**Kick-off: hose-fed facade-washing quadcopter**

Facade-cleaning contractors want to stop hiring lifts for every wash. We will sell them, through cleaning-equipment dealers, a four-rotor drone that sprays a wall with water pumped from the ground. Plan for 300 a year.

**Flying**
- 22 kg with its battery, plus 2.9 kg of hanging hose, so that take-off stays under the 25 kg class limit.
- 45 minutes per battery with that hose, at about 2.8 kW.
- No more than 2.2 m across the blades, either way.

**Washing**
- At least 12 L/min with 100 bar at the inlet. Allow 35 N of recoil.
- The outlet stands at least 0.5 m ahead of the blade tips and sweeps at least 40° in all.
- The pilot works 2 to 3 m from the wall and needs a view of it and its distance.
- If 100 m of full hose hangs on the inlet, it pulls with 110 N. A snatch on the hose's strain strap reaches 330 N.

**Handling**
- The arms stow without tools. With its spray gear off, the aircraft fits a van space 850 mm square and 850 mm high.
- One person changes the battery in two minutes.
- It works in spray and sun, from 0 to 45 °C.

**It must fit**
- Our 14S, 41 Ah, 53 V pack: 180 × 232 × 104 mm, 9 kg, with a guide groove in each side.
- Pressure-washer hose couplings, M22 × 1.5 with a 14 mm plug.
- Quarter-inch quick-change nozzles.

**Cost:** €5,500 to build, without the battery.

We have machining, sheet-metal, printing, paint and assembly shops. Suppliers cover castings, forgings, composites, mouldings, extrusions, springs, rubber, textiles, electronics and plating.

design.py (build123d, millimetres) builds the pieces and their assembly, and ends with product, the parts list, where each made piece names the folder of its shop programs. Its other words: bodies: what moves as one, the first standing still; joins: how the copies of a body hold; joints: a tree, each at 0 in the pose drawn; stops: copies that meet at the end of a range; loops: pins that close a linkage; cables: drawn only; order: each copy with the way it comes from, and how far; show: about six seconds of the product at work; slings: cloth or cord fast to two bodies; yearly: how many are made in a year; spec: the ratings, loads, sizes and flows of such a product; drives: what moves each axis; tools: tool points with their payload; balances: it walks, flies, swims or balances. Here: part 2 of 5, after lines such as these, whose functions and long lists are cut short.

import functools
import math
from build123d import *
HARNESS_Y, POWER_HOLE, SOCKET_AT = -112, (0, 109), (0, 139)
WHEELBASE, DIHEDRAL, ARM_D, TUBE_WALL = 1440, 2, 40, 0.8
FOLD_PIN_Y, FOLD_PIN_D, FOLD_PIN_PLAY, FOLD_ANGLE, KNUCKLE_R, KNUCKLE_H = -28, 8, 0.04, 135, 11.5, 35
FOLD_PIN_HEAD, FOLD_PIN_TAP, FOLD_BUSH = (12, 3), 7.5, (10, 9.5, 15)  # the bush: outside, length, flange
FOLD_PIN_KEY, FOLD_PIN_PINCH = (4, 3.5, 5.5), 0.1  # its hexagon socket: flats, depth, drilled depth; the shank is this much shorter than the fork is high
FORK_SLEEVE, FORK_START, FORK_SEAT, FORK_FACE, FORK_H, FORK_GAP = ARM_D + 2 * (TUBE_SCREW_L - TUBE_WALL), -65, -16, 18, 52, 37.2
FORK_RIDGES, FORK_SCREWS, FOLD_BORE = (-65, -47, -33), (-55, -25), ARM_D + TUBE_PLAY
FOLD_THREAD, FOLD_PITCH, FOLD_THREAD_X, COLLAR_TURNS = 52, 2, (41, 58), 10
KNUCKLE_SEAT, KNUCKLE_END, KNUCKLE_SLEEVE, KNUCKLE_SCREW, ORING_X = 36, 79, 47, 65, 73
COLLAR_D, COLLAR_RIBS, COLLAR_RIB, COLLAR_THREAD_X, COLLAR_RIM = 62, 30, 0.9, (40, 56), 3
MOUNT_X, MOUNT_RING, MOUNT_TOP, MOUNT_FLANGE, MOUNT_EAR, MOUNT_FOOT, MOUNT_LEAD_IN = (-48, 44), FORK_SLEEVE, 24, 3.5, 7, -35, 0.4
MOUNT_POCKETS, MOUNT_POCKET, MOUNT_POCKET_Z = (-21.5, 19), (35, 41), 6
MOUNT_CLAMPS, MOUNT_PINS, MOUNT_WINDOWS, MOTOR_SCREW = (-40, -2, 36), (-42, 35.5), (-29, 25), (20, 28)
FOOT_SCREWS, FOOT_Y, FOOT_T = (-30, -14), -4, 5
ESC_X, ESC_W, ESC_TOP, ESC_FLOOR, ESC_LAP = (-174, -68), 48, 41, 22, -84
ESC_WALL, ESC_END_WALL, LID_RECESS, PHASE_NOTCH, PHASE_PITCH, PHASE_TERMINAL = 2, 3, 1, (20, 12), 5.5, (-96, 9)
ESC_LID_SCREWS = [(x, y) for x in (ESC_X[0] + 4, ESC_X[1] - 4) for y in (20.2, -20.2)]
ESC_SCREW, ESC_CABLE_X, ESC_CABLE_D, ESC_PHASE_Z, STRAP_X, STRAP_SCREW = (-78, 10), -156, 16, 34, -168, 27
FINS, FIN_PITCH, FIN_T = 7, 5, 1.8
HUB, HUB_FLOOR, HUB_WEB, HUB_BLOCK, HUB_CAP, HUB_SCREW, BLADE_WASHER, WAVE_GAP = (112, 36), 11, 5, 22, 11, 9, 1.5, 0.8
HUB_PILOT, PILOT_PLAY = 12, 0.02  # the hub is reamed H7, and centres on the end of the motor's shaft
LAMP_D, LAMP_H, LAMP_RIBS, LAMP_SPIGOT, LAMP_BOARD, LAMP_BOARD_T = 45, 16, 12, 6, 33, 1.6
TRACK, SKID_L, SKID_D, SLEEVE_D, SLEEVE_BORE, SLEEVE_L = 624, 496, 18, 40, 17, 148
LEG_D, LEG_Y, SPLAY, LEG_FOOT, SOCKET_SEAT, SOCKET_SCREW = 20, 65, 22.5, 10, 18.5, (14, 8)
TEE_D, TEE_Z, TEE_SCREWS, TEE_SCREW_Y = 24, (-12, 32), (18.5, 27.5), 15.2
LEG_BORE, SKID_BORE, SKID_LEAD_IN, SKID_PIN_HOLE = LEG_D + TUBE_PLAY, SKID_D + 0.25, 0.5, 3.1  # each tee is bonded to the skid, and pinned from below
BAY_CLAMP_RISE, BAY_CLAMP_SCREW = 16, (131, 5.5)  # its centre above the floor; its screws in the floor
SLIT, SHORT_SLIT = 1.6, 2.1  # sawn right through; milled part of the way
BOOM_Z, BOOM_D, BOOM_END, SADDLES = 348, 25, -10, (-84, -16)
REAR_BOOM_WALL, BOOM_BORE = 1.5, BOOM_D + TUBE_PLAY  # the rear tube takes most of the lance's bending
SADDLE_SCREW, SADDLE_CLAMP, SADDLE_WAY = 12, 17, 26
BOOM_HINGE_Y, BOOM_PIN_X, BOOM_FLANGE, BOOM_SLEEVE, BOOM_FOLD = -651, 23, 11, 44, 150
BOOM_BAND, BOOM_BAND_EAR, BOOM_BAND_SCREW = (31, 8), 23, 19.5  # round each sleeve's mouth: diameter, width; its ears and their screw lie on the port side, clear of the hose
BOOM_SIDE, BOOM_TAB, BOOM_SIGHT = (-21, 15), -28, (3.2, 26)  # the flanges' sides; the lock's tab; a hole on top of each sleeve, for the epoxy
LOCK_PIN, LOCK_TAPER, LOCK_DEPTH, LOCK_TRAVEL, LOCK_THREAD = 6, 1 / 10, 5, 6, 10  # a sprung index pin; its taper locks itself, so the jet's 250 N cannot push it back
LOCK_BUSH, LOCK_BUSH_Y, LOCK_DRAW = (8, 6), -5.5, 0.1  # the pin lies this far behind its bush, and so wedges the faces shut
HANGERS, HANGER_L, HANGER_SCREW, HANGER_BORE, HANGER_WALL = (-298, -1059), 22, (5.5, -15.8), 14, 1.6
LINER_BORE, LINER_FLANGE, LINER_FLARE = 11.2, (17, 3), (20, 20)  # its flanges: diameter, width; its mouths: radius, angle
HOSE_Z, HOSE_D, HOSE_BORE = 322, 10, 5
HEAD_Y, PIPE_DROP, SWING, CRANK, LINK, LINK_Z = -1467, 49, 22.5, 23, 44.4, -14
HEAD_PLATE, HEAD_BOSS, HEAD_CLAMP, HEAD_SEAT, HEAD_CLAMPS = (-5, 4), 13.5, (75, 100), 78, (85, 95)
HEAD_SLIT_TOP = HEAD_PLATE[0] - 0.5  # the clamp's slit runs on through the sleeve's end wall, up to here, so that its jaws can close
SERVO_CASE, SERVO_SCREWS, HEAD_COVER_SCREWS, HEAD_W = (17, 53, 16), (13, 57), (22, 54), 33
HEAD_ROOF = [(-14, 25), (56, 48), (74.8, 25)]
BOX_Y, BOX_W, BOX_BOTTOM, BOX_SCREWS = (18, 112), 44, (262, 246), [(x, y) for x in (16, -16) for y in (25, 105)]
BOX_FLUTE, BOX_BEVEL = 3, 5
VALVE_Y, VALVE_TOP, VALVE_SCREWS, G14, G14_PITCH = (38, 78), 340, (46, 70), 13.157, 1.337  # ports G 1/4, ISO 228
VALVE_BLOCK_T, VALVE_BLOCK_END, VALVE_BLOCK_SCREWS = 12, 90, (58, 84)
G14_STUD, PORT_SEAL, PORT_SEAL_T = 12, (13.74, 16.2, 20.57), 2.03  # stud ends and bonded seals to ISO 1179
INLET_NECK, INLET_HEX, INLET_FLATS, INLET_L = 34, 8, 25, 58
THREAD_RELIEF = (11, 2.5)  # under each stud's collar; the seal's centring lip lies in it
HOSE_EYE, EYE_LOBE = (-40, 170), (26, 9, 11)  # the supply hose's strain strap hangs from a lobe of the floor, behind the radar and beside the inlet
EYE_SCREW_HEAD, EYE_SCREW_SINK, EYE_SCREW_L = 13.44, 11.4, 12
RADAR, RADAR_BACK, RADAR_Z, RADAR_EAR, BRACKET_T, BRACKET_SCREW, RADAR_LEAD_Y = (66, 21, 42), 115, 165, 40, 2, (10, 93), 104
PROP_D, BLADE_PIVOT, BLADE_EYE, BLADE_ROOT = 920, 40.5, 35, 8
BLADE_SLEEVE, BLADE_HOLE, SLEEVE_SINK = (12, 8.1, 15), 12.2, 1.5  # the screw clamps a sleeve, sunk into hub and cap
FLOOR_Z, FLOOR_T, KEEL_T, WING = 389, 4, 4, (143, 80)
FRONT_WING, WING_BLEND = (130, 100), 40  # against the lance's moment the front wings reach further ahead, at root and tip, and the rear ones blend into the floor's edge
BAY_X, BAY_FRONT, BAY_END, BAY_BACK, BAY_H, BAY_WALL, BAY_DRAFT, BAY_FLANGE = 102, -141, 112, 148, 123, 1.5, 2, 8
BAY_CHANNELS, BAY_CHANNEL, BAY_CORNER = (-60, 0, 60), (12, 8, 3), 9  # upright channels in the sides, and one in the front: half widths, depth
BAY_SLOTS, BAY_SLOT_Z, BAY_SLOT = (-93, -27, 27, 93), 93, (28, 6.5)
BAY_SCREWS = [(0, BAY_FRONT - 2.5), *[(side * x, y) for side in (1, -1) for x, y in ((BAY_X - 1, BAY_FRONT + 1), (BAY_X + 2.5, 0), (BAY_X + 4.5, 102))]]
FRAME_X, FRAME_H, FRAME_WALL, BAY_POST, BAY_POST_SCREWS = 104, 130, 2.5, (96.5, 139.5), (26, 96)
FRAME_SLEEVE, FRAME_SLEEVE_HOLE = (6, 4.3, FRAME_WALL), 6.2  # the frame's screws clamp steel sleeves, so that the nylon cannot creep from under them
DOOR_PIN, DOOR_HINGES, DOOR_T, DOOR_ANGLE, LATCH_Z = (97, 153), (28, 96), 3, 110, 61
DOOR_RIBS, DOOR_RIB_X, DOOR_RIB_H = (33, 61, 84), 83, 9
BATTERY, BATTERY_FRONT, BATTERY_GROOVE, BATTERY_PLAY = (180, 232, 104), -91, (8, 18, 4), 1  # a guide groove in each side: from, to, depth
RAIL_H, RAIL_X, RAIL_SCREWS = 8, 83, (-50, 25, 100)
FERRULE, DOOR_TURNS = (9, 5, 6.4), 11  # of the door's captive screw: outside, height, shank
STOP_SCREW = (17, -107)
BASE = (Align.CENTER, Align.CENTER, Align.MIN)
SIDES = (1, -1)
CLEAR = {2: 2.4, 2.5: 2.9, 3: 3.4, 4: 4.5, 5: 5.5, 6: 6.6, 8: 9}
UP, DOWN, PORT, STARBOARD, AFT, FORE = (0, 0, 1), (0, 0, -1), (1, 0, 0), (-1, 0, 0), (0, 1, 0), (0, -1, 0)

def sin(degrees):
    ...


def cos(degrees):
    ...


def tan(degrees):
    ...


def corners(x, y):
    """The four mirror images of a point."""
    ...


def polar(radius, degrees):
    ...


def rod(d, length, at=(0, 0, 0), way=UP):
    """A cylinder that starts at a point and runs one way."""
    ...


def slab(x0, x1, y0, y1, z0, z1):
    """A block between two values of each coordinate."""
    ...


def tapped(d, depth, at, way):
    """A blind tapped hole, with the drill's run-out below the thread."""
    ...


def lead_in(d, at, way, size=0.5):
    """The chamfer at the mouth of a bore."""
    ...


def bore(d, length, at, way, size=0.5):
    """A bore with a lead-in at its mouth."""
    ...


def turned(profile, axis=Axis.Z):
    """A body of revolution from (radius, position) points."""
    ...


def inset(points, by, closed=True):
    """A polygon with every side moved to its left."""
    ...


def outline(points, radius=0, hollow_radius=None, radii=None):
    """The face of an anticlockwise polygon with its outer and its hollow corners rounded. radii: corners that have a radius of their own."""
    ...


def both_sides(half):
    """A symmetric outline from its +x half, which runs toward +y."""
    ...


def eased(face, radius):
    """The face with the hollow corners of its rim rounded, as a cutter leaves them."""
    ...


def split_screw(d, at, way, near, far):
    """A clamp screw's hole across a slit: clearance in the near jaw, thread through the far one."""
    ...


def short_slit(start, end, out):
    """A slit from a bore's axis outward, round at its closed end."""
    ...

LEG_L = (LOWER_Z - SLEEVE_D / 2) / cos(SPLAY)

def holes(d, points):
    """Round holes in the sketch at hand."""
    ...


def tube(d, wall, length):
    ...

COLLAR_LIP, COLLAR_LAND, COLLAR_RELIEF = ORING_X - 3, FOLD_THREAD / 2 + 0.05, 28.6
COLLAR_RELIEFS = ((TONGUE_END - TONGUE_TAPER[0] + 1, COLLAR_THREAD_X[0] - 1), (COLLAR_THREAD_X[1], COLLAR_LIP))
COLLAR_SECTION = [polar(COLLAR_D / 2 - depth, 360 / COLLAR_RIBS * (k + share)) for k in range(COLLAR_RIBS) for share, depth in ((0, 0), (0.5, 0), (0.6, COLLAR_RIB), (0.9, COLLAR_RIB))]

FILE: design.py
COLLAR_BORE = [(COLLAR_LAND + 1, FORK_FACE), (COLLAR_LAND, FORK_FACE + 1), (COLLAR_LAND, COLLAR_THREAD_X[0]), (FOLD_THREAD / 2, COLLAR_THREAD_X[0]), (FOLD_THREAD / 2, COLLAR_LIP),
               (24.2, COLLAR_LIP), (23.7, COLLAR_LIP + 1.5), (23.7, KNUCKLE_END)]
COLLAR_NOSE = [(COLLAR_D / 2 + 0.5, KNUCKLE_END - 7), (COLLAR_D / 2 - 4, KNUCKLE_END)]
COLLAR_BAND = [(COLLAR_D / 2 - 1, FORK_FACE), (COLLAR_D / 2 - 1, FORK_FACE + COLLAR_RIM), (COLLAR_D / 2 + 0.5, FORK_FACE + COLLAR_RIM)]  # the plain rim lies level with the ribs' roots


def make_fold_collar():
    """Screws along the knuckle, over the tongue and hard against the fork."""
    with BuildPart() as collar:
        with BuildSketch(Plane.YZ.offset(FORK_FACE)):
            Polygon(*COLLAR_SECTION, align=None)
        extrude(amount=KNUCKLE_END - FORK_FACE)
        add(turned([*COLLAR_BORE, *reversed(COLLAR_NOSE), *reversed(COLLAR_BAND)], Axis.X), mode=Mode.INTERSECT)
        add([rod(2 * COLLAR_RELIEF, end - start, (start, 0, 0), PORT) for start, end in COLLAR_RELIEFS], mode=Mode.SUBTRACT)
    return collar.part


def make_fold_pin():
    """Solid, with its head below, where the arm's lift shears it. A key holds the head while the screw on top is tightened and pinches the fork's cheeks."""
    radius, half, (head, thick), (flats, deep, drilled) = (FOLD_PIN_D - FOLD_PIN_PLAY) / 2, FORK_H / 2, FOLD_PIN_HEAD, FOLD_PIN_KEY
    foot, top = -half - thick, half - FOLD_PIN_PINCH
    with BuildPart() as pin:
        add(turned([(0, foot), (head / 2, foot), (head / 2, -half), (radius, -half), (radius, top - 0.5), (radius - 0.5, top), (0, top)]))
        add([tapped(5, FOLD_PIN_TAP, (0, 0, top), DOWN), hexagon(flats, foot, foot + deep), rod(flats - 0.05, drilled, (0, 0, foot))], mode=Mode.SUBTRACT)
    return pin.part


MOUNT_UNDER, MOUNT_CLAMP_Z = MOUNT_TOP - MOUNT_FLANGE, -28


def make_motor_mount():
    """A slit clamp on the tube's end, with the motor's flange on top and a tongue for the controller case."""
    ring = MOUNT_RING / 2
    with BuildPart() as mount:
        with BuildSketch(Plane.YZ.offset(MOUNT_X[0])):
            add(eased(holes(MOUNT_RING, [(0, 0)])[0] + outline(both_sides([(ring, 0), (ring, MOUNT_TOP)])) + outline(both_sides([(MOUNT_EAR, MOUNT_FOOT), (MOUNT_EAR, 0)])), 6.2))
            Circle(FOLD_BORE / 2, mode=Mode.SUBTRACT)
        extrude(amount=MOUNT_X[1] - MOUNT_X[0])
        with BuildSketch(Plane.XY.offset(MOUNT_UNDER)):
            wide, narrow = MOTOR_SCREW[1] + 5, ESC_W / 2
            add(outline([(ESC_LAP, -narrow), (-40, -narrow), (-28, -wide), (28, -wide), (MOUNT_X[1], -narrow), (MOUNT_X[1], narrow), (28, wide), (-28, wide), (-40, narrow), (ESC_LAP, narrow)], 0, 9))
        extrude(amount=MOUNT_FLANGE)
        with BuildSketch(Plane.XY.offset(MOUNT_POCKET_Z)):
            with Locations(*[(x, 0) for x in MOUNT_POCKETS]):
                RectangleRounded(*MOUNT_POCKET, 6.2)
        extrude(amount=MOUNT_TOP, mode=Mode.SUBTRACT)  # lightened under the motor
        with BuildSketch(Plane.XZ):
            with Locations(*[(x, 0) for x in MOUNT_WINDOWS]):
                SlotOverall(22, 12.4, rotation=90)
        extrude(amount=ring, both=True, mode=Mode.SUBTRACT)
        add([slab(*MOUNT_X, -SLIT / 2, SLIT / 2, MOUNT_FOOT, 0), *[lead_in(FOLD_BORE, (x, 0, 0), way, MOUNT_LEAD_IN) for x, way in zip(MOUNT_X, (PORT, STARBOARD))]], mode=Mode.SUBTRACT)
        add([hole for x in MOUNT_CLAMPS for hole in split_screw(4, (x, 0, MOUNT_CLAMP_Z), FORE, MOUNT_EAR + 1, MOUNT_EAR + 1)], mode=Mode.SUBTRACT)
        add([rod(CLEAR[4], MOUNT_FLANGE, (x, y, MOUNT_UNDER)) for x, y in corners(*MOTOR_SCREW)], mode=Mode.SUBTRACT)
        add([rod(3, MOUNT_FLANGE, (ESC_SCREW[0], side * ESC_SCREW[1], MOUNT_UNDER)) for side in SIDES], mode=Mode.SUBTRACT)
        add([rod(3, MOUNT_RING, (x, -ring, 0), AFT) for x in MOUNT_PINS] + [tapped(3, 7, (x, FOOT_Y, MOUNT_FOOT), UP) for x in FOOT_SCREWS], mode=Mode.SUBTRACT)
    return mount.part


def make_accessory_plate():
    """The four-lobed plate under each motor mount, tapped for a work light or a spray head."""
    with BuildPart() as plate:
        with BuildSketch():
            add(eased(outline(both_sides([(13, -10), (13, 10)])) + holes(11, corners(13, 11)), 6))
            add(holes(3, corners(13, 11)) + holes(CLEAR[3], [(x - sum(FOOT_SCREWS) / 2, FOOT_Y) for x in FOOT_SCREWS]), mode=Mode.SUBTRACT)
        extrude(amount=FOOT_T)
    return plate.part


def make_controller_case():
    """Lies on the tube; its origin is the motor's."""
    (back, front), half, under, inside = ESC_X, ESC_W / 2, ARM_D / 2, ESC_W / 2 - ESC_WALL
    with BuildPart() as case:
        with BuildSketch(Plane.XY.offset(under)):
            with Locations(((back + front) / 2, 0)):
                RectangleRounded(front - back, ESC_W, 1)
        extrude(amount=ESC_TOP - under)
        with BuildSketch(Plane.XY.offset(under)):
            ear = STRAP_SCREW + 3.5
            add(outline([(back, -ear), (STRAP_X + 5, -ear), (STRAP_X + 12, -half), (STRAP_X + 20, -half), (STRAP_X + 20, half), (STRAP_X + 12, half), (STRAP_X + 5, ear), (back, ear)], 0, 5.5))
        extrude(amount=4)
        add(slab(ESC_LAP - 0.2, front, -half, half, under, MOUNT_TOP), mode=Mode.SUBTRACT)  # laps the mount's tongue
        room = outline([(back + ESC_END_WALL, -15), (back + 9, -15), (back + 9, -inside), (front - 9, -inside), (front - 9, -15), (front - ESC_END_WALL, -15), (front - ESC_END_WALL, 15), (front - 9, 15),
                        (front - 9, inside), (back + 9, inside), (back + 9, 15), (back + ESC_END_WALL, 15)], 3.1, 2)
        add(Solid.extrude(room.moved(Pos(0, 0, MOUNT_TOP + 3)), (0, 0, 20)), mode=Mode.SUBTRACT)
        with BuildSketch(Plane.XY.offset(ESC_FLOOR)):
            add(outline([(back + 9, -inside), (ESC_LAP - 3, -inside), (ESC_LAP - 3, inside), (back + 9, inside)], 3.1))
        extrude(amount=6, mode=Mode.SUBTRACT)
        add(rod(ESC_CABLE_D, 4, (ESC_CABLE_X, 0, under)), mode=Mode.SUBTRACT)
        add(slab(front - ESC_END_WALL, front, -PHASE_NOTCH[0] / 2, PHASE_NOTCH[0] / 2, ESC_TOP - PHASE_NOTCH[1], ESC_TOP), mode=Mode.SUBTRACT)  # the motor's leads lift out with their lugs on
        add([rod(CLEAR[3], 4, (STRAP_X, side * STRAP_SCREW, under)) for side in SIDES] + [rod(CLEAR[3], 3, (ESC_SCREW[0], side * ESC_SCREW[1], MOUNT_TOP)) for side in SIDES], mode=Mode.SUBTRACT)
        add([tapped(2.5, 7, (x, y, ESC_TOP), DOWN) for x, y in ESC_LID_SCREWS], mode=Mode.SUBTRACT)
    return case.part


def make_controller_lid():
    """The controller's heat sink, with a raised pad at its inner end."""
    (back, front), wide = ESC_X, (FINS - 1) * FIN_PITCH + FIN_T
    with BuildPart() as lid:
        with BuildSketch(Plane.XY.offset(ESC_TOP)):
            with Locations(((back + front) / 2, 0)):
                RectangleRounded(front - back, ESC_W, 1)
            add(holes(CLEAR[2.5], ESC_LID_SCREWS), mode=Mode.SUBTRACT)
        extrude(amount=3)
        with BuildSketch(Plane.XZ):
            add(outline([(back, 44), (front, 44), (front, 46), (front - 4, 50), (back + 52, 50), (back + 46, 55), (back + 15, 55), (back + 10, 50), (back + 4, 50), (back, 46)], 0, 5.2))
        extrude(amount=wide / 2, both=True)
        with BuildSketch(Plane.XY.offset(44)):
            for start, end in ((back - 4, back + 9), (back + 53, front + 4)):
                with Locations(*[((start + end) / 2, (k - FINS / 2 + 1) * FIN_PITCH) for k in range(FINS - 1)]):
                    SlotOverall(end - start, FIN_PITCH - FIN_T)
        extrude(amount=12, mode=Mode.SUBTRACT)
        with BuildSketch(Plane.XY.offset(ESC_TOP)):
            with Locations((back + 30.5, 0)):
                RectangleRounded(33, wide - 4, 5.2)
        extrude(amount=11, mode=Mode.SUBTRACT)  # room over the leads
        with BuildSketch(Plane.XY.offset(ESC_TOP)):
            with Locations(((back + front) / 2, 0)):
                RectangleRounded(front - back - 18, ESC_W - 2 * ESC_WALL, 5.2)
        extrude(amount=LID_RECESS, mode=Mode.SUBTRACT)
    return lid.part


def make_controller_strap():
    """Pulls the inner end of the controller case down on the tube."""
    ear, top, rim = STRAP_SCREW + 3.5, ARM_D / 2 - 0.5, ARM_D / 2 + 2.5
    with BuildPart() as strap:
        with BuildSketch(Plane.YZ):
            Circle(rim)
            Polygon(*both_sides([polar(rim, -30), (ear, 7.8), (ear, top)]), align=None)
            with Locations((0, 20)):
                SlotCenterToCenter(40, ARM_D, rotation=90, mode=Mode.SUBTRACT)
        extrude(amount=5, both=True)
        add([tapped(3, 7, (0, side * STRAP_SCREW, top), DOWN) for side in SIDES], mode=Mode.SUBTRACT)
    return strap.part


def make_lamp_lens():
    """A ribbed cap with a spigot for the tube and a ledge for the lamp board. Its flange lies on z = 0."""
    spigot, ledge = ARM_D / 2 - TUBE_WALL - 0.15, LAMP_BOARD / 2
    with BuildPart() as lens:
        with BuildSketch(Plane.XZ) as half:
            Polygon((0, LAMP_H), (0, LAMP_H - 2), (ledge - 1.4, LAMP_H - 2), (ledge - 1, 0), (ledge + 0.05, 0), (ledge + 0.2, -LAMP_SPIGOT), (spigot - 0.1, -LAMP_SPIGOT),
                    (spigot, 0), (LAMP_D / 2, 0), (LAMP_D / 2 - 0.05, 2), (18, 2), (17.6, LAMP_H), align=None)
            fillet(half.vertices().group_by(Axis.Y)[-1].sort_by(Axis.X)[-1], 1.5)
        revolve()
        with BuildSketch(Plane.XY.offset(2)):
            with PolarLocations(19.7, LAMP_RIBS):
                RectangleRounded(5.2, 3.6, 1)
        extrude(amount=LAMP_H - 4, taper=1.5)
    return lens.part


def make_lamp_board():
    with BuildPart() as board:
        Cylinder(LAMP_BOARD / 2, LAMP_BOARD_T, align=BASE)
    return board.part


BLADE_STACK = BLADE_ROOT + 2 * BLADE_WASHER + WAVE_GAP  # between hub and cap, which the sleeves hold apart
SLEEVE_SEAT, SEAT_LEAD_IN = BLADE_SLEEVE[0] + 0.05, 0.4


def make_hub():
    """Bolted to the bell; the blades lie on its two ends."""
    with BuildPart() as hub:
        with BuildSketch():
            SlotOverall(*HUB)
        extrude(amount=HUB_FLOOR)
        Box(2 * HUB_BLOCK, HUB[1], HUB_FLOOR + BLADE_STACK - 0.2, align=BASE)
        with BuildSketch(Plane.XY.offset(HUB_WEB)):
            RectangleRounded(2 * HUB_BLOCK - 4, HUB[1] - 4, 5.2)
        extrude(amount=20, mode=Mode.SUBTRACT)  # lightened under the cap
        with BuildSketch():
            with Locations(*[(side * (HUB_BLOCK + 6), 0) for side in SIDES]):
                RectangleRounded(12, HUB[1] - 5, 5.2)
        extrude(amount=HUB_FLOOR - 3, mode=Mode.SUBTRACT)
        add([*bore(HUB_PILOT, HUB_WEB, (0, 0, 0), UP), *[rod(8, HUB_FLOOR, (side * BLADE_PIVOT, 0, 0)) for side in SIDES], *[rod(CLEAR[4], HUB_WEB, (x, y, 0)) for x, y in corners(HUB_SCREW, HUB_SCREW)]], mode=Mode.SUBTRACT)
        add([cut for side in SIDES for cut in bore(SLEEVE_SEAT, SLEEVE_SINK, (side * BLADE_PIVOT, 0, HUB_FLOOR), DOWN, SEAT_LEAD_IN)], mode=Mode.SUBTRACT)
    return hub.part


def make_hub_cap():
    """The two pivot screws press it on the sleeves, whose upper ends it ties together."""
    with BuildPart() as cap:
        with BuildSketch():
            SlotOverall(*HUB)
            Circle(6.5, mode=Mode.SUBTRACT)
            add(holes(8.4, [(side * BLADE_PIVOT, 0) for side in SIDES]), mode=Mode.SUBTRACT)
        extrude(amount=HUB_CAP)
        with BuildSketch():
            RectangleRounded(2 * HUB_BLOCK + 11, HUB[1] - 4, 6.2)
        extrude(amount=HUB_CAP - 2, mode=Mode.SUBTRACT)  # lightened from below
        add([cut for side in SIDES for cut in bore(SLEEVE_SEAT, BLADE_SLEEVE[2] - SLEEVE_SINK - BLADE_STACK, (side * BLADE_PIVOT, 0, 0), UP, SEAT_LEAD_IN)], mode=Mode.SUBTRACT)
    return cap.part


# ---------------------------------------------------------------- landing gear
LEG_UP = Vector(sin(SPLAY), 0, cos(SPLAY))  # the vertical, as a leg sees it
LEG_OUT = Vector(cos(SPLAY), 0, -sin(SPLAY))
SOCKET_END, SOCKET_CLAMP = -46, (16, -39)
BAY_CLAMP_S = (FLOOR_Z + BAY_CLAMP_RISE - SLEEVE_D / 2) / cos(SPLAY)
BAY_CLAMP_SCREWS = (7.5, -7.5)


def eared_ring(d, ear, reach):
    """A ring's outline with a clamp ear toward +x."""
    return holes(d, [(0, 0)])[0] + outline([(0, -ear), (reach, -ear), (reach, ear), (0, ear)])


def make_leg():
    with BuildPart() as leg:
        add(tube(LEG_D, TUBE_WALL, LEG_L - SOCKET_SEAT - LEG_FOOT))
    return leg.part


SKID_PINS = [SKID_L / 2 + side * LEG_Y for side in SIDES]


def make_skid():
    with BuildPart() as skid:
        add(tube(SKID_D, TUBE_WALL, SKID_L))
        add([rod(SKID_PIN_HOLE, SKID_D, (x, 0, 0), DOWN) for x in SKID_PINS], mode=Mode.SUBTRACT)
    return skid.part


def make_skid_sleeve():
    with BuildPart() as sleeve:
        add(tube(SLEEVE_D, (SLEEVE_D - SLEEVE_BORE) / 2, SLEEVE_L))
    return sleeve.part


def make_leg_socket():
    """Its origin is where the leg's axis meets the lower plate."""
    with BuildPart() as socket:
        add(slab(-21, 21, -13, 13, -SOCKET_SEAT, 12))
        split(bisect_by=Plane((0, 0, 0), z_dir=LEG_UP), keep=Keep.BOTTOM)
        with BuildSketch(Plane.XY.offset(SOCKET_END)):
            add(eased(eared_ring(25, 5.5, 20), 3.1))
            Circle(LEG_BORE / 2, mode=Mode.SUBTRACT)
        extrude(amount=-SOCKET_SEAT - SOCKET_END)
        add([rod(LEG_D - 3, 40, (0, 0, -SOCKET_SEAT)), lead_in(LEG_BORE, (0, 0, SOCKET_END), UP)], mode=Mode.SUBTRACT)
        add(slab(0, 21, -SLIT / 2, SLIT / 2, SOCKET_END, 0), mode=Mode.SUBTRACT)  # the slit runs on through the foot, so that the jaws can close
        add(split_screw(3, (SOCKET_CLAMP[0], 0, SOCKET_CLAMP[1]), AFT, 7, 7), mode=Mode.SUBTRACT)
        add([tapped(4, 7.6, LEG_OUT * x + Vector(0, y), -LEG_UP) for x, y in corners(*SOCKET_SCREW)], mode=Mode.SUBTRACT)
    return socket.part


def make_skid_tee():
    """Its four screws close it on the leg. A fifth, from below, pins the skid, and epoxy run in through the slit fills the play round it."""
    with BuildPart() as tee:
        add(rod(TEE_D, TEE_Z[1] - TEE_Z[0], (0, 0, TEE_Z[0])))
        with BuildSketch(Plane.XY.offset(14)):
            add(eased(holes(TEE_D, [(0, 0)])[0] + outline(both_sides([(4.5, -18.5), (4.5, 18.5)])), 2.6))
        extrude(amount=TEE_Z[1] - 14)
        add([rod(SKID_BORE, 40, (0, -20, 0), AFT), *[lead_in(SKID_BORE, (0, side * TEE_D / 2, 0), (0, -side, 0), SKID_LEAD_IN) for side in SIDES], rod(3, TEE_D, way=DOWN)], mode=Mode.SUBTRACT)
        add([*bore(LEG_BORE, TEE_Z[1] - LEG_FOOT, (0, 0, TEE_Z[1]), DOWN), slab(-SLIT / 2, SLIT / 2, -20, 20, 0, TEE_Z[1])], mode=Mode.SUBTRACT)
        add([hole for z in TEE_SCREWS for side in SIDES for hole in split_screw(2.5, (0, side * TEE_SCREW_Y, z), STARBOARD, 4.5, 4.5)], mode=Mode.SUBTRACT)
    return tee.part

def make_bay_clamp():
    """Grips a leg and reaches inward to the bay's floor, which is screwed under it."""
    with BuildPart() as clamp:
        with BuildSketch(Plane.XY.offset(-15)):
            add(eased(eared_ring(26, 5.5, 20.5), 3.1))
        extrude(amount=30)
        with BuildSketch(Plane.XY.offset(-15)):
            add(eased(holes(26, [(0, 0)])[0] + outline([(-34, -11), (0, -11), (0, 11), (-34, 11)]), 5.2))
        extrude(amount=18)
        split(bisect_by=Plane(-LEG_UP * BAY_CLAMP_RISE, z_dir=LEG_UP), keep=Keep.TOP)
        add([*bore(LEG_BORE, 30, (0, 0, 15), DOWN), slab(0, 21, -SLIT / 2, SLIT / 2, -15, 15)], mode=Mode.SUBTRACT)
        add([hole for z in BAY_CLAMP_SCREWS for hole in split_screw(3, (16.8, 0, z), AFT, 7, 7)], mode=Mode.SUBTRACT)
        inward = BAY_CLAMP_SCREW[0] - (TRACK / 2 - BAY_CLAMP_S * sin(SPLAY))
        add([rod(4, 13, LEG_OUT * inward - LEG_UP * BAY_CLAMP_RISE + Vector(0, side * BAY_CLAMP_SCREW[1]), LEG_UP) for side in SIDES], mode=Mode.SUBTRACT)
    return clamp.part


# ---------------------------------------------------------------- battery bay
FLOOR_UNDER = FLOOR_Z - FLOOR_T
WING_SCREWS = [(x, y + side * BAY_CLAMP_SCREW[1]) for x, y in corners(BAY_CLAMP_SCREW[0], LEG_Y) for side in SIDES]
SADDLE_SCREWS = [(side * SADDLE_SCREW, y) for y in SADDLES for side in SIDES]
STOP_SCREWS = [(side * STOP_SCREW[0], STOP_SCREW[1]) for side in SIDES]
RAIL_HOLES = [(side * RAIL_X, y) for side in SIDES for y in RAIL_SCREWS]
BAY_HARNESS_Y, KEEL_TAIL = -128, (0, 122)
KEEL_HOLES = {CLEAR[4]: SADDLE_SCREWS + STOP_SCREWS + [(0, y) for y in VALVE_BLOCK_SCREWS] + [KEEL_TAIL], CLEAR[3]: BOX_SCREWS}
WINDOW_X, WINDOW_Y, WINDOW, FRONT_SLOT_Y, FRONT_SLOT_W = 50.5, (4, 62), (47, 48), -128, 22
FLOOR_WINDOWS = [(side * WINDOW_X, y) for side in SIDES for y in WINDOW_Y]  # none ahead of the eye's lobe and the sill, nor between the lance's saddles and the front wings


def make_bay_floor():
    """Hangs between the legs by its four wings."""
    edge, (root, tip, beyond) = BAY_X + BAY_FLANGE, EYE_LOBE
    flank = [(edge, BAY_FRONT - BAY_FLANGE), (edge, -FRONT_WING[0]), (WING[0], -FRONT_WING[1]), (WING[0], -50), (edge + 4, -32), (edge + 4, 32), (WING[0], 50), (WING[0], WING[1]), (edge, WING[1] + 18), (edge, BAY_BACK)]
    blended = {(side * edge, flank[-2][1]): WING_BLEND for side in SIDES}
    lobe = [(HOSE_EYE[0] + x, y) for x, y in both_sides([(root, BAY_BACK), (tip, HOSE_EYE[1] + beyond)])]
    with BuildPart() as floor:
        with BuildSketch():
            add(outline([*flank, *lobe, *both_sides(flank)[len(flank):]], 6, radii=blended))
            with Locations(*FLOOR_WINDOWS):
                RectangleRounded(*WINDOW, 8, mode=Mode.SUBTRACT)  # cooling air comes in here
            with Locations(*[(side * WINDOW_X, FRONT_SLOT_Y) for side in SIDES]):
                SlotOverall(WINDOW[0], FRONT_SLOT_W, mode=Mode.SUBTRACT)
            for d, points in (*KEEL_HOLES.items(), (CLEAR[4], WING_SCREWS + [(side * BAY_POST[0], BAY_POST[1]) for side in SIDES]), (2.5, BAY_SCREWS), (3, RAIL_HOLES), (12, [(0, BAY_HARNESS_Y)])):
                add(holes(d, points), mode=Mode.SUBTRACT)
        extrude(amount=FLOOR_T)
        add(bore(CLEAR[6], FLOOR_T, (*HOSE_EYE, FLOOR_T), DOWN, (EYE_SCREW_SINK - CLEAR[6]) / 2), mode=Mode.SUBTRACT)  # the eye's screw is sunk, clear of the door
    return floor.part


def make_keel():
    """A doubler on the floor that spreads the lance's moment and the hose's pull"""
    with BuildPart() as keel:
        with BuildSketch():
            add(outline(both_sides([(25, -117), (25, 113), (8, KEEL_TAIL[1] + 9)]), 5))
            with Locations((0, sum(SADDLES) / 2)):
                SlotOverall(56, 22, rotation=90, mode=Mode.SUBTRACT)
            for d, points in KEEL_HOLES.items():
                add(holes(d, points), mode=Mode.SUBTRACT)
        extrude(amount=KEEL_T)
    return keel.part


def bay_loft(*levels):
    """The bay's plan at these heights, each moved inward by so much. It runs on past the cover's open rear end."""
    (mouth, floor, depth), far = BAY_CHANNEL, BAY_END + 25
    side = [point for y in BAY_CHANNELS for point in ((BAY_X, y - mouth), (BAY_X - depth, y - floor), (BAY_X - depth, y + floor), (BAY_X, y + mouth))]
    plan = both_sides([(floor, BAY_FRONT + depth), (mouth, BAY_FRONT), (BAY_X - BAY_CORNER, BAY_FRONT), (BAY_X, BAY_FRONT + BAY_CORNER), *side, (BAY_X, far)])
    return Solid.make_loft([Wire.make_polygon([(x, y, z) for x, y in inset(plan, shift)]) for z, shift in levels], ruled=True)


def bay_body(by):
    """The bay's cover as a solid, with all faces moved inward by so much."""
    shoulder = BAY_H - 6 - by * tan(22)
    return bay_loft((0, by), (shoulder, by + shoulder * tan(BAY_DRAFT)), (BAY_H - by, by * tan(22) + shoulder * tan(BAY_DRAFT) + 6))


BAY_RIM = both_sides([(BAY_X + BAY_FLANGE, BAY_FRONT - BAY_FLANGE), (BAY_X + BAY_FLANGE, BAY_END + 12)])


def make_bay_cover():
    with BuildPart() as cover:
        add(bay_body(0))
        with BuildSketch():
            add(outline(BAY_RIM, BAY_FLANGE))
        extrude(amount=BAY_WALL)
        add(bay_loft((BAY_WALL, -0.7), (BAY_WALL + 1.2, 0.5)))  # the wall's foot
        add(bay_body(BAY_WALL), mode=Mode.SUBTRACT)
        split(bisect_by=Plane.XZ.offset(-BAY_END), keep=Keep.TOP)
        with BuildSketch(Plane.YZ):
            with Locations(*[(y, BAY_SLOT_Z) for y in BAY_SLOTS]):
                SlotOverall(*BAY_SLOT, rotation=90)
        extrude(amount=BAY_X, both=True, mode=Mode.SUBTRACT)
        add([rod(CLEAR[2.5], BAY_WALL, (x, y, 0)) for x, y in BAY_SCREWS] + [rod(12, 4, (0, HARNESS_Y, BAY_H), DOWN)], mode=Mode.SUBTRACT)
    return cover.part


def make_bay_frame():
    """The hoop that ends the bay and carries the door's hinge lugs."""
    hoop = lambda x, top, radius: outline(both_sides([(x, -20), (x, top)]), radius)
    opening = BATTERY[0] / 2 + 1.5, RAIL_H + BATTERY[2] + 3
    with BuildPart() as frame:
        for y0, y1, size, mode in ((BAY_END + 0.2, BAY_BACK, (FRAME_X, FRAME_H, 9), Mode.ADD), (BAY_END, BAY_BACK, (*opening, 3), Mode.SUBTRACT),
                                   (BAY_END + FRAME_WALL, BAY_BACK - FRAME_WALL, (FRAME_X - FRAME_WALL, FRAME_H - FRAME_WALL, 6.5), Mode.SUBTRACT)):
            with BuildSketch(Plane.XZ.offset(-y1)):
                add(hoop(*size))
            extrude(amount=y1 - y0, mode=mode)
        split(bisect_by=Plane.XY, keep=Keep.TOP)
        for z in [z + side * 8.3 - 3 for z in DOOR_HINGES for side in SIDES]:
            with BuildSketch(Plane.XY.offset(z)):
                with Locations(DOOR_PIN):
                    Circle(4.5)
                    Rectangle(9, DOOR_PIN[1] - BAY_BACK + 1, align=(Align.CENTER, Align.MAX))
                    Circle(1.55, mode=Mode.SUBTRACT)
            extrude(amount=6)
        add([rod(FRAME_SLEEVE_HOLE, 2 * FRAME_X, (-FRAME_X, BAY_POST[1], z), PORT) for z in BAY_POST_SCREWS] + [rod(5, FRAME_WALL, (-BAY_POST[0], BAY_BACK, LATCH_Z), FORE)], mode=Mode.SUBTRACT)
    return frame.part


BAY_POST_SIZE = (10, 12, 112)
# mouth, way in, thread, its depth (through if None)
BAY_POST_HOLES = [((0, 0, 0), UP, 4, 10), *[((5, 0, z), STARBOARD, 4, None) for z in BAY_POST_SCREWS], ((0, 6, LATCH_Z), FORE, 6, None)]


def make_bay_post():
    with BuildPart() as post:
        Box(*BAY_POST_SIZE, align=BASE)
        add([tapped(d, depth, at, way) if depth else rod(d, 12, at, way) for at, way, d, depth in BAY_POST_HOLES], mode=Mode.SUBTRACT)
    return post.part


BATTERY_LEAD = (0, 98)


def make_bay_door():
    """Ribbed, slotted for air and notched for the battery's lead. A nub on each knuckle stops it when open"""
    face = BAY_BACK + DOOR_T
    with BuildPart() as door:
        with BuildSketch(Plane.XZ.offset(-face)):
            add(outline([(-FRAME_X + 1, 2), (DOOR_PIN[0] - 7, 2), (DOOR_PIN[0] - 7, FRAME_H - 6), (-FRAME_X + 1, FRAME_H - 6)], 6))
            with Locations(*[(x, z) for x in range(-70, 71, 20) for z in (20, 46)], *[(side * x, 104) for x in (34, 54, 74) for side in SIDES]):
                SlotOverall(24, 6, rotation=-45, mode=Mode.SUBTRACT)
            with Locations((BATTERY_LEAD[0], BATTERY_LEAD[1] + 15)):
                RectangleRounded(30, 50, 8, mode=Mode.SUBTRACT)
            add(holes(FERRULE[2], [(-BAY_POST[0], LATCH_Z)]), mode=Mode.SUBTRACT)
        extrude(amount=DOOR_T)
        with BuildSketch(Plane.XZ.offset(-face)):
            with Locations((0, (DOOR_RIBS[0] + DOOR_RIBS[-1]) / 2)):
                RectangleRounded(2 * DOOR_RIB_X, DOOR_RIBS[-1] - DOOR_RIBS[0] + DOOR_T, 4)
            for low, high in zip(DOOR_RIBS, DOOR_RIBS[1:]):
                with Locations((0, (low + high) / 2)):
                    RectangleRounded(2 * (DOOR_RIB_X - DOOR_T), high - low - DOOR_T, 1, mode=Mode.SUBTRACT)
        extrude(amount=-DOOR_RIB_H)
        nub = polar(5.5, DOOR_ANGLE - math.degrees(math.asin((DOOR_PIN[1] - BAY_BACK - 1.5) / 5.5)))
        for z in DOOR_HINGES:
            with BuildSketch(Plane.XY.offset(z - 5)):
                with Locations(DOOR_PIN):
                    Circle(4.5)
                    with Locations((-7, -1.5)):
                        Rectangle(14, 5)
                    with Locations(nub):
                        Circle(1.5)
                    Circle(1.7, mode=Mode.SUBTRACT)
            extrude(amount=10)
    return door.part


DOOR_PAD, DOOR_PAD_CORNER, DOOR_PAD_Z = (150, 20, 10), 4, 72


def make_door_pad():
    """Foam that keeps the battery against its stop"""
    with BuildPart() as pad:
        with BuildSketch():
            RectangleRounded(*DOOR_PAD[:2], DOOR_PAD_CORNER)
        extrude(amount=DOOR_PAD[2])
    return pad.part


RAIL_L, RAIL_RAMP, RAIL_LIP_L, RAIL_FLARE, RAIL_SINK = 244, 22, 172, 25, 5
RAIL_IN, RAIL_EDGE, RAIL_WALL, RAIL_DRAFT = -7, BATTERY[0] / 2 + BATTERY_PLAY - RAIL_X, 2.5, 0.6
RAIL_OUT, RAIL_UNDER = RAIL_EDGE + 3, RAIL_H + BATTERY_GROOVE[0] + 0.5
RAIL_TOP, RAIL_TONGUES, RAIL_TONGUE_L = RAIL_UNDER + 3, (-37, 37), 48
RAIL_BOSSES = [(0, y - RAIL_SCREWS[1]) for y in RAIL_SCREWS]


def rail_side(half, at=0):
    """A shape across the whole rail, from half of its side view."""
    return Solid.extrude(Plane.YZ.offset(RAIL_IN) * outline(both_sides(half)), (RAIL_OUT - RAIL_IN, 0, 0)).moved(Pos(0, at))


def rail_ramps(lower):
    return rail_side([(RAIL_L / 2, -lower), (RAIL_L / 2, 1 - lower), (RAIL_L / 2 - RAIL_RAMP, RAIL_H - lower)])


def rail_hollows():
    """What is cored from below: the runway, the screws' holes, and a window up to each tongue, whose ends rise as a lead-in."""
    with BuildPart() as hollows:
        with BuildSketch():
            for outer, length in ((RAIL_EDGE, RAIL_L - RAIL_RAMP), (RAIL_OUT, RAIL_LIP_L - 2 * RAIL_WALL)):
                with Locations(((RAIL_IN + outer) / 2, 0)):
                    RectangleRounded(outer - RAIL_IN - 2 * RAIL_WALL, length, 2)
            with Locations(*[(x - 4.5, y) for x, y in RAIL_BOSSES]):
                SlotCenterToCenter(9, 11, mode=Mode.SUBTRACT)
        extrude(amount=RAIL_H, taper=RAIL_DRAFT)
        add(rail_ramps(RAIL_WALL), mode=Mode.INTERSECT)
        add([rod(CLEAR[3], RAIL_H - RAIL_SINK, (x, y, 0)) for x, y in RAIL_BOSSES])
        for y in RAIL_TONGUES:
            with BuildPart():
                with BuildSketch():
                    with Locations((RAIL_EDGE - BATTERY_GROOVE[2] / 2, y)):
                        Rectangle(BATTERY_GROOVE[2] + 1, RAIL_TONGUE_L + 1)
                extrude(amount=RAIL_TOP, taper=RAIL_DRAFT)
                add(rail_side([(RAIL_TONGUE_L, 0), (RAIL_TONGUE_L / 2, RAIL_TOP - 1), (RAIL_TONGUE_L / 2 - 10, RAIL_UNDER)], y), mode=Mode.INTERSECT)
    return hollows.part


def make_battery_rail():
    """The pack runs up its ramp from the sill, between flared lips, whose tongues enter the pack's grooves and hold it down. It fits either side"""
    lip, flare = RAIL_LIP_L / 2, RAIL_EDGE + 1.6
    with BuildPart() as rail:
        with BuildSketch():
            for outer, length in ((RAIL_EDGE, RAIL_L), (RAIL_OUT, RAIL_LIP_L)):  # its ends pass between the posts
                with Locations(((RAIL_IN + outer) / 2, 0)):
                    Rectangle(outer - RAIL_IN, length)
        extrude(amount=RAIL_H, taper=RAIL_DRAFT)
        add(rail_ramps(0), mode=Mode.INTERSECT)
        with BuildSketch():
            Polygon((RAIL_OUT, -lip), (RAIL_OUT, lip), (flare, lip), (RAIL_EDGE, lip - RAIL_FLARE), (RAIL_EDGE, RAIL_FLARE - lip), (flare, -lip), align=None)
        extrude(amount=RAIL_TOP, taper=RAIL_DRAFT)
        add([slab(RAIL_EDGE - BATTERY_GROOVE[2], flare, y - RAIL_TONGUE_L / 2, y + RAIL_TONGUE_L / 2, RAIL_UNDER, RAIL_TOP) for y in RAIL_TONGUES])
        add([rail_hollows(), *[rod(6.5, RAIL_SINK, (x, y, RAIL_H), DOWN) for x, y in RAIL_BOSSES]], mode=Mode.SUBTRACT)
    return rail.part


STOP_ANGLE, STOP_L = (25, 25, 2), 120


def make_battery_stop():
    """A length of angle, its corner on the x axis"""
    wide, high, wall = STOP_ANGLE
    with BuildPart() as stop:
        add([slab(-STOP_L / 2, STOP_L / 2, 0, wide, 0, wall), slab(-STOP_L / 2, STOP_L / 2, 0, wall, 0, high)])
        add([rod(CLEAR[4], wall, (x, BATTERY_FRONT - y, 0)) for x, y in STOP_SCREWS], mode=Mode.SUBTRACT)
    return stop.part


VALVE_GRIP = 6


def make_valve_block():
    """Hangs the valve, and the supply hose with it, from the keel. Its origin is on top of the valve"""
    (front, back), high = VALVE_Y, FLOOR_UNDER - VALVE_TOP
    with BuildPart() as block:
        with BuildSketch(Plane.YZ):
            Polygon((front, 0), (back, 0), (VALVE_BLOCK_END, high - 14), (VALVE_BLOCK_END, high), (front, high), align=None)
        extrude(amount=VALVE_BLOCK_T / 2, both=True)
        add([hole for y in VALVE_SCREWS for hole in (rod(CLEAR[4], VALVE_GRIP, (0, y, 0)), rod(8, high, (0, y, VALVE_GRIP)))], mode=Mode.SUBTRACT)
        add([tapped(4, 10.5, (0, y, high), DOWN) for y in VALVE_BLOCK_SCREWS], mode=Mode.SUBTRACT)
    return block.part


def make_valve_box():
    """Goes up over the valve; its origin is under the floor's centre. Its corners are fluted, and its sloping edges bevelled."""
    (front, back), (high, low), half = BOX_Y, (z - FLOOR_UNDER for z in BOX_BOTTOM), BOX_W / 2
    slope = Plane((0, front + 10, high), x_dir=PORT, z_dir=(0, front + 38 - back, high - low))
    with BuildPart() as box:
        for wall, mode in ((0, Mode.ADD), (2, Mode.SUBTRACT)):
            with BuildPart(mode=mode):
                with BuildSketch(Plane.YZ):
                    add(outline(inset([(front, 10), (front, high), (front + 10, high), (back - 28, low), (back, low), (back, 10)], wall)))
                extrude(amount=half - wall, both=True)
                with BuildSketch():
                    add(outline(inset(both_sides([(half - 6, front), (half, front + 6), (half, back - 6), (half - 6, back)]), wall), 4 - wall))
                    add(holes(2 * (BOX_FLUTE + wall), [(x, y + sum(BOX_Y) / 2) for x, y in corners(half - 1.5, (back - front) / 2 - 1.5)]), mode=Mode.SUBTRACT)
                extrude(amount=low, mode=Mode.INTERSECT)
                with BuildSketch(slope):
                    with Locations((half, 0), (-half, 0)):
                        RegularPolygon(BOX_BEVEL + wall * math.sqrt(2), 4)
                extrude(amount=back - front, both=True, mode=Mode.SUBTRACT)
        add([rod(8, 14, (x, y, 0), DOWN) for x, y in BOX_SCREWS] + [rod(8, 8, (side * BRACKET_SCREW[0], BRACKET_SCREW[1], low + 1)) for side in SIDES])
        add([rod(4, 8, (x, y, 0), DOWN) for x, y in BOX_SCREWS] + [rod(2.3, 10, (side * BRACKET_SCREW[0], BRACKET_SCREW[1], low)) for side in SIDES], mode=Mode.SUBTRACT)
        with BuildSketch(Plane.XZ):
            with Locations((0, HOSE_Z - FLOOR_UNDER + 40)):
                SlotCenterToCenter(80, 15, rotation=90)
        extrude(amount=-back - 1, mode=Mode.SUBTRACT)  # for the hose, the inlet and the leads
        add(rod(11.6, 2, (0, RADAR_LEAD_Y, low)), mode=Mode.SUBTRACT)
    return box.part


# The bracket's origin is under the valve box, where its two outer faces would meet.
BRACKET_FOOT, BRACKET_DROP, BRACKET_W, BRACKET_BEND = RADAR_BACK + BRACKET_T - 86, BOX_BOTTOM[1] - RADAR_Z, 32, 3
BRACKET_HOLES = [(side * BRACKET_SCREW[0], BRACKET_SCREW[1] - RADAR_BACK - BRACKET_T, CLEAR[3]) for side in SIDES] + [(0, RADAR_LEAD_Y - RADAR_BACK - BRACKET_T, 8)]
BRACKET_BLADE = [(RADAR_EAR + 6, -BRACKET_DROP - 7), (RADAR_EAR + 6, -BRACKET_DROP + 7), (BRACKET_W / 2, -BRACKET_DROP + 18)]


def make_radar_bracket():
    bend = BRACKET_BEND + BRACKET_T
    with BuildPart() as bracket:
        with BuildSketch(Plane.YZ) as side:
            Polygon((-BRACKET_FOOT, 0), (-BRACKET_FOOT, -BRACKET_T), (-BRACKET_T, -BRACKET_T), (-BRACKET_T, -2 * bend), (0, -2 * bend), (0, 0), align=None)
            fillet(side.vertices().sort_by_distance((0, 0))[0], bend)
            fillet(side.vertices().sort_by_distance((-BRACKET_T, -BRACKET_T))[0], BRACKET_BEND)
        extrude(amount=BRACKET_W / 2, both=True)
        with BuildSketch(Plane.XZ) as blade:
            add(outline(both_sides([*BRACKET_BLADE, (BRACKET_W / 2, -2 * bend)])))
            fillet([v for v in blade.vertices() if v.Y < -3 * bend], 4)
            add(holes(CLEAR[4], [(side * RADAR_EAR, -BRACKET_DROP) for side in SIDES]), mode=Mode.SUBTRACT)
        extrude(amount=BRACKET_T)
        add([rod(d, BRACKET_T, (x, y, 0), DOWN) for x, y, d in BRACKET_HOLES], mode=Mode.SUBTRACT)
    return bracket.part


INLET_COLLAR = 3
G14_END = [(G14 / 2 - 1, -G14_STUD), (G14 / 2, 1 - G14_STUD), (G14 / 2, -THREAD_RELIEF[1]), (THREAD_RELIEF[0] / 2, -THREAD_RELIEF[1]), (THREAD_RELIEF[0] / 2, 0), (10.5, 0)]
INLET_PROFILE = [*G14_END, (10.5, INLET_COLLAR), (7.2, INLET_COLLAR), (7.2, INLET_NECK), (14, INLET_NECK),
                 (14, INLET_NECK + INLET_HEX), (9.8, INLET_NECK + INLET_HEX), (9.8, INLET_NECK + INLET_HEX + 3), (11, INLET_NECK + INLET_HEX + 3), (11, INLET_L - 1.2), (9.8, INLET_L)]


def make_inlet_nipple():
    """G 1/4 into the valve, its collar on the seal; M22 x 1.5 with a 14 mm socket for the supply hose's pressure-washer coupling"""
    with BuildPart() as nipple:
        add(turned([(3, -G14_STUD), *INLET_PROFILE, (7.5, INLET_L), (7, INLET_L - 0.5), (7, INLET_L - 12), (3, INLET_L - 12)]))
        with BuildSketch(Plane.XY.offset(-G14_STUD)):
            RegularPolygon(INLET_FLATS / 2, 6, major_radius=False)
        extrude(amount=INLET_L + G14_STUD, mode=Mode.INTERSECT)
    return nipple.part


# ---------------------------------------------------------------- lance
REAR_BOOM_L = BOOM_END - BOOM_HINGE_Y - BOOM_FLANGE
FRONT_BOOM_L = BOOM_HINGE_Y - BOOM_FLANGE - HEAD_Y - HEAD_SEAT
SLEEVE_OD, BOOM_EAR, BOOM_EAR_Z = 29, 5, -18


def make_rear_boom():
    with BuildPart() as boom:
        add(tube(BOOM_D, REAR_BOOM_WALL, REAR_BOOM_L))
    return boom.part


def make_front_boom():
    with BuildPart() as boom:
        add(tube(BOOM_D, TUBE_WALL, FRONT_BOOM_L))
    return boom.part


def make_boom_saddle():
    """Screwed under the floor. The upper hole is the way for the leads"""
    top = FLOOR_UNDER - BOOM_Z
    with BuildPart() as saddle:
        with BuildSketch(Plane.XZ):
            add(outline([(-17, top), (-17, -8), (-9, -16), (9, -16), (12, -10), (22, -10), (22, 14), (17, 20), (17, top)], 0, 5.2))
            add(holes(BOOM_BORE, [(0, 0)]) + holes(12, [(0, SADDLE_WAY)]), mode=Mode.SUBTRACT)
        extrude(amount=6, both=True)
        add([lead_in(BOOM_BORE, (0, -6, 0), AFT), slab(0, 22, -6, 6, -SLIT / 2, SLIT / 2), rod(CLEAR[4], 12, (SADDLE_CLAMP, 0, 0), DOWN), tapped(4, 9, (SADDLE_CLAMP, 0, 0), UP)], mode=Mode.SUBTRACT)
        add([tapped(4, 10.5, (side * SADDLE_SCREW, 0, top), DOWN) for side in SIDES], mode=Mode.SUBTRACT)
    return saddle.part


def boom_sleeve(start, end, slit_top, screws):
    """A tube clamp along y with its ears below: the solid, and what is cut from it."""
    section = eased(holes(SLEEVE_OD, [(0, 0)])[0] + outline(both_sides([(BOOM_EAR, BOOM_EAR_Z - 3), (BOOM_EAR, 0)])), 3.1)
    solid = Solid.extrude(Plane.XZ.offset(-start) * section, (0, end - start, 0))
    return solid, [slab(-SLIT / 2, SLIT / 2, start, end, -SLEEVE_OD, slit_top), lead_in(BOOM_BORE, (0, end, 0), (0, start - end, 0)), *[hole for y in screws for hole in split_screw(2.5, (0, y, BOOM_EAR_Z), STARBOARD, BOOM_EAR + 0.5, BOOM_EAR + 0.5)]]


BAND_SCREW_Y = BOOM_SLEEVE - BOOM_BAND[1] / 2


def boom_hinge_half(way, leaves, cheek):
    """Flange, hinge leaves and a slit sleeve, bonded and pinched on its tube; way is the side of the parting face on which it lies, and cheek the leaves' outline round the pin."""
    mouth, inward = (0, way * BOOM_SLEEVE, 0), Vector(0, -way, 0)
    with BuildPart() as half:
        band = Plane.XZ.offset(-mouth[1]) * eased(eared_ring(BOOM_BAND[0], BOOM_EAR, BOOM_BAND_EAR), 3.1)
        add([slab(*BOOM_SIDE, 0, way * BOOM_FLANGE, -15, 15), rod(SLEEVE_OD, BOOM_SLEEVE, mouth, inward), Solid.extrude(band, inward * BOOM_BAND[1])])
        leaf = eased(outline([(10, 0), (BOOM_PIN_X, 0), *cheek, (BOOM_PIN_X + 5.5, way * BOOM_FLANGE), (10, way * BOOM_FLANGE)][::way]) + holes(11, [(BOOM_PIN_X, 0)])[0], 2.6)
        add([Solid.extrude(leaf.moved(Pos(0, 0, z0)), (0, 0, z1 - z0)) for z0, z1 in leaves])
        add([*bore(BOOM_BORE, BOOM_SLEEVE - BOOM_FLANGE, mouth, inward), rod(16, BOOM_FLANGE, way=-inward), rod(BOOM_SIGHT[0], BOOM_D, (0, way * BOOM_SIGHT[1], 0))], mode=Mode.SUBTRACT)
        add([short_slit(mouth, (0, way * (BOOM_FLANGE + 5), 0), PORT), *split_screw(3, (BOOM_BAND_SCREW, way * BAND_SCREW_Y, 0), DOWN, BOOM_EAR, BOOM_EAR)], mode=Mode.SUBTRACT)
    return half.part


BOOM_LATCH, LOCK_SEAT = (BOOM_TAB, LOCK_BUSH_Y + LOCK_DRAW), (BOOM_SIDE[0], LOCK_BUSH_Y, 0)
# The knuckle's heel, which lies flat on the side of the fork's flange when the lance is folded
BOOM_HEEL = [tuple(Vector(BOOM_PIN_X, 0) + Vector(BOOM_SIDE[1] - BOOM_PIN_X, y).rotate(Axis.Z, -BOOM_FOLD))[:2] for y in (0, 7)]


def make_boom_hinge_fork():
    """The rear half, with the tab that carries the lock."""
    with BuildPart() as fork:
        add(boom_hinge_half(1, ((-15, -6.1), (6.1, 15)), [(BOOM_PIN_X + 5.5, 0)]))
        add([slab(BOOM_TAB, BOOM_SIDE[0], 0, BOOM_FLANGE, -15, 15), slab(BOOM_TAB, BOOM_SIDE[0] - 0.2, -BOOM_FLANGE - 2, 0, -15, 15)])
        add([rod(3.98, 30, (BOOM_PIN_X, 0, -15)), rod(LOCK_THREAD, BOOM_SIDE[0] - BOOM_TAB, (*BOOM_LATCH, 0), PORT)], mode=Mode.SUBTRACT)
    return fork.part


def make_boom_hinge_knuckle():
    """The front half, with the heel and the seat for the lock's bush."""
    with BuildPart() as knuckle:
        add(boom_hinge_half(-1, ((-6, 6),), [(BOOM_PIN_X + 2.75, 4.7), *BOOM_HEEL]))
        add([rod(4.03, 12, (BOOM_PIN_X, 0, -6)), *bore(*LOCK_BUSH, LOCK_SEAT, PORT, 0.3)], mode=Mode.SUBTRACT)
    return knuckle.part


LINER_DROP = HOSE_Z - BOOM_Z + (LINER_BORE - HOSE_D) / 2


def hanger_half(screw_hole):
    """Half of the clip that grips the boom, and the liner in which the hose slides."""
    drop, side = LINER_DROP, HANGER_BORE / 2 + HANGER_WALL
    with BuildPart() as half:
        with BuildSketch(Plane.XZ):
            add(eased(holes(BOOM_D + 2 * HANGER_WALL, [(0, 0)])[0] + holes(2 * side, [(0, drop)]) + outline(both_sides([(side, drop), (side, 0)])), 2.6))
            add(holes(BOOM_D, [(0, 0)]) + holes(HANGER_BORE, [(0, drop)]), mode=Mode.SUBTRACT)
        extrude(amount=HANGER_L / 2, both=True)
        split(bisect_by=Plane.YZ.offset(0.4), keep=Keep.TOP)
        add([rod(screw_hole, HANGER_BORE, (0, side * HANGER_SCREW[0], HANGER_SCREW[1]), PORT) for side in SIDES], mode=Mode.SUBTRACT)
    return half.part


def make_hanger_cap():
    return hanger_half(CLEAR[2.5])


def make_hanger_body():
    return hanger_half(2.5)


LINER_L = HANGER_L + 2 * LINER_FLANGE[1]


def make_hose_liner():
    """Half of a slippery bush with bell mouths, which keeps the hose off the hanger's edges. It lies along y, on the +z side of its axis"""
    inside, seat_r, rim, end, (radius, angle) = LINER_BORE / 2, HANGER_BORE / 2, LINER_FLANGE[0] / 2, LINER_L / 2, LINER_FLARE
    start, mouth, shoulder = end - radius * sin(angle), inside + radius * (1 - cos(angle)), HANGER_L / 2 + 0.1
    with BuildPart() as liner:
        with BuildSketch() as section:
            with BuildLine():
                RadiusArc((inside, start), (mouth, end), radius)
                Polyline((mouth, end), (rim, end - 0.3), (rim, shoulder + 0.3), (seat_r, shoulder), (seat_r, 0), (inside, 0), (inside, start))
            make_face()
            fillet(section.vertices().sort_by_distance((mouth, end))[0], 0.6)
            mirror(about=Plane.XZ)
        revolve(axis=Axis((0, 0, 0), FORE), revolution_arc=180)
    return liner.part


HEAD_HALF, HEAD_LEAD_Z, HEAD_LEAD_D, BEARING_SEAT = HEAD_W / 2 - 2, 8.2, 8, 10.99  # the servo's plug passes the hole for its lead


def make_head_base():
    """Clamps on the boom, and carries the servo and the two swing bearings."""
    low, top = HEAD_PLATE
    with BuildPart() as base:
        with BuildSketch(Plane.XY.offset(low)):
            Circle(8)
            Polygon(*both_sides([polar(8, -20), (12, 12), (HEAD_HALF, 17), (HEAD_HALF, HEAD_CLAMP[0])]), align=None)
            with Locations((0, sum(SERVO_CASE[:2]) / 2)):
                RectangleRounded(SERVO_CASE[2] + 0.5, SERVO_CASE[1] - SERVO_CASE[0] + 0.5, 2.7, mode=Mode.SUBTRACT)
        extrude(amount=top - low)
        sleeve, cuts = boom_sleeve(*HEAD_CLAMP, HEAD_SLIT_TOP, HEAD_CLAMPS)
        add([rod(16, HEAD_BOSS - low, (0, 0, low)), sleeve])
        add([*cuts, rod(BOOM_BORE, 30, (0, HEAD_SEAT, 0), AFT), rod(HEAD_LEAD_D, 3, (0, HEAD_CLAMP[0], HEAD_LEAD_Z), AFT)], mode=Mode.SUBTRACT)
        add([*bore(BEARING_SEAT, HEAD_BOSS - low, (0, 0, low), UP, 0.3), lead_in(BEARING_SEAT, (0, 0, HEAD_BOSS), DOWN, 0.3)], mode=Mode.SUBTRACT)  # one seat for two F685 bearings
        add([rod(3, top - low, (0, y, low)) for y in SERVO_SCREWS] + [tapped(2.5, 5, (side * HEAD_HALF, y, -1), (-side, 0, 0)) for y in HEAD_COVER_SCREWS for side in SIDES], mode=Mode.SUBTRACT)
    return base.part


HEAD_SLOPE = Plane((0, *[(a + b) / 2 for a, b in zip(*HEAD_ROOF[1:])]), x_dir=PORT, z_dir=(0, HEAD_ROOF[1][1] - HEAD_ROOF[2][1], HEAD_ROOF[2][0] - HEAD_ROOF[1][0]))
HEAD_LID_SCREWS = corners(12, 10)
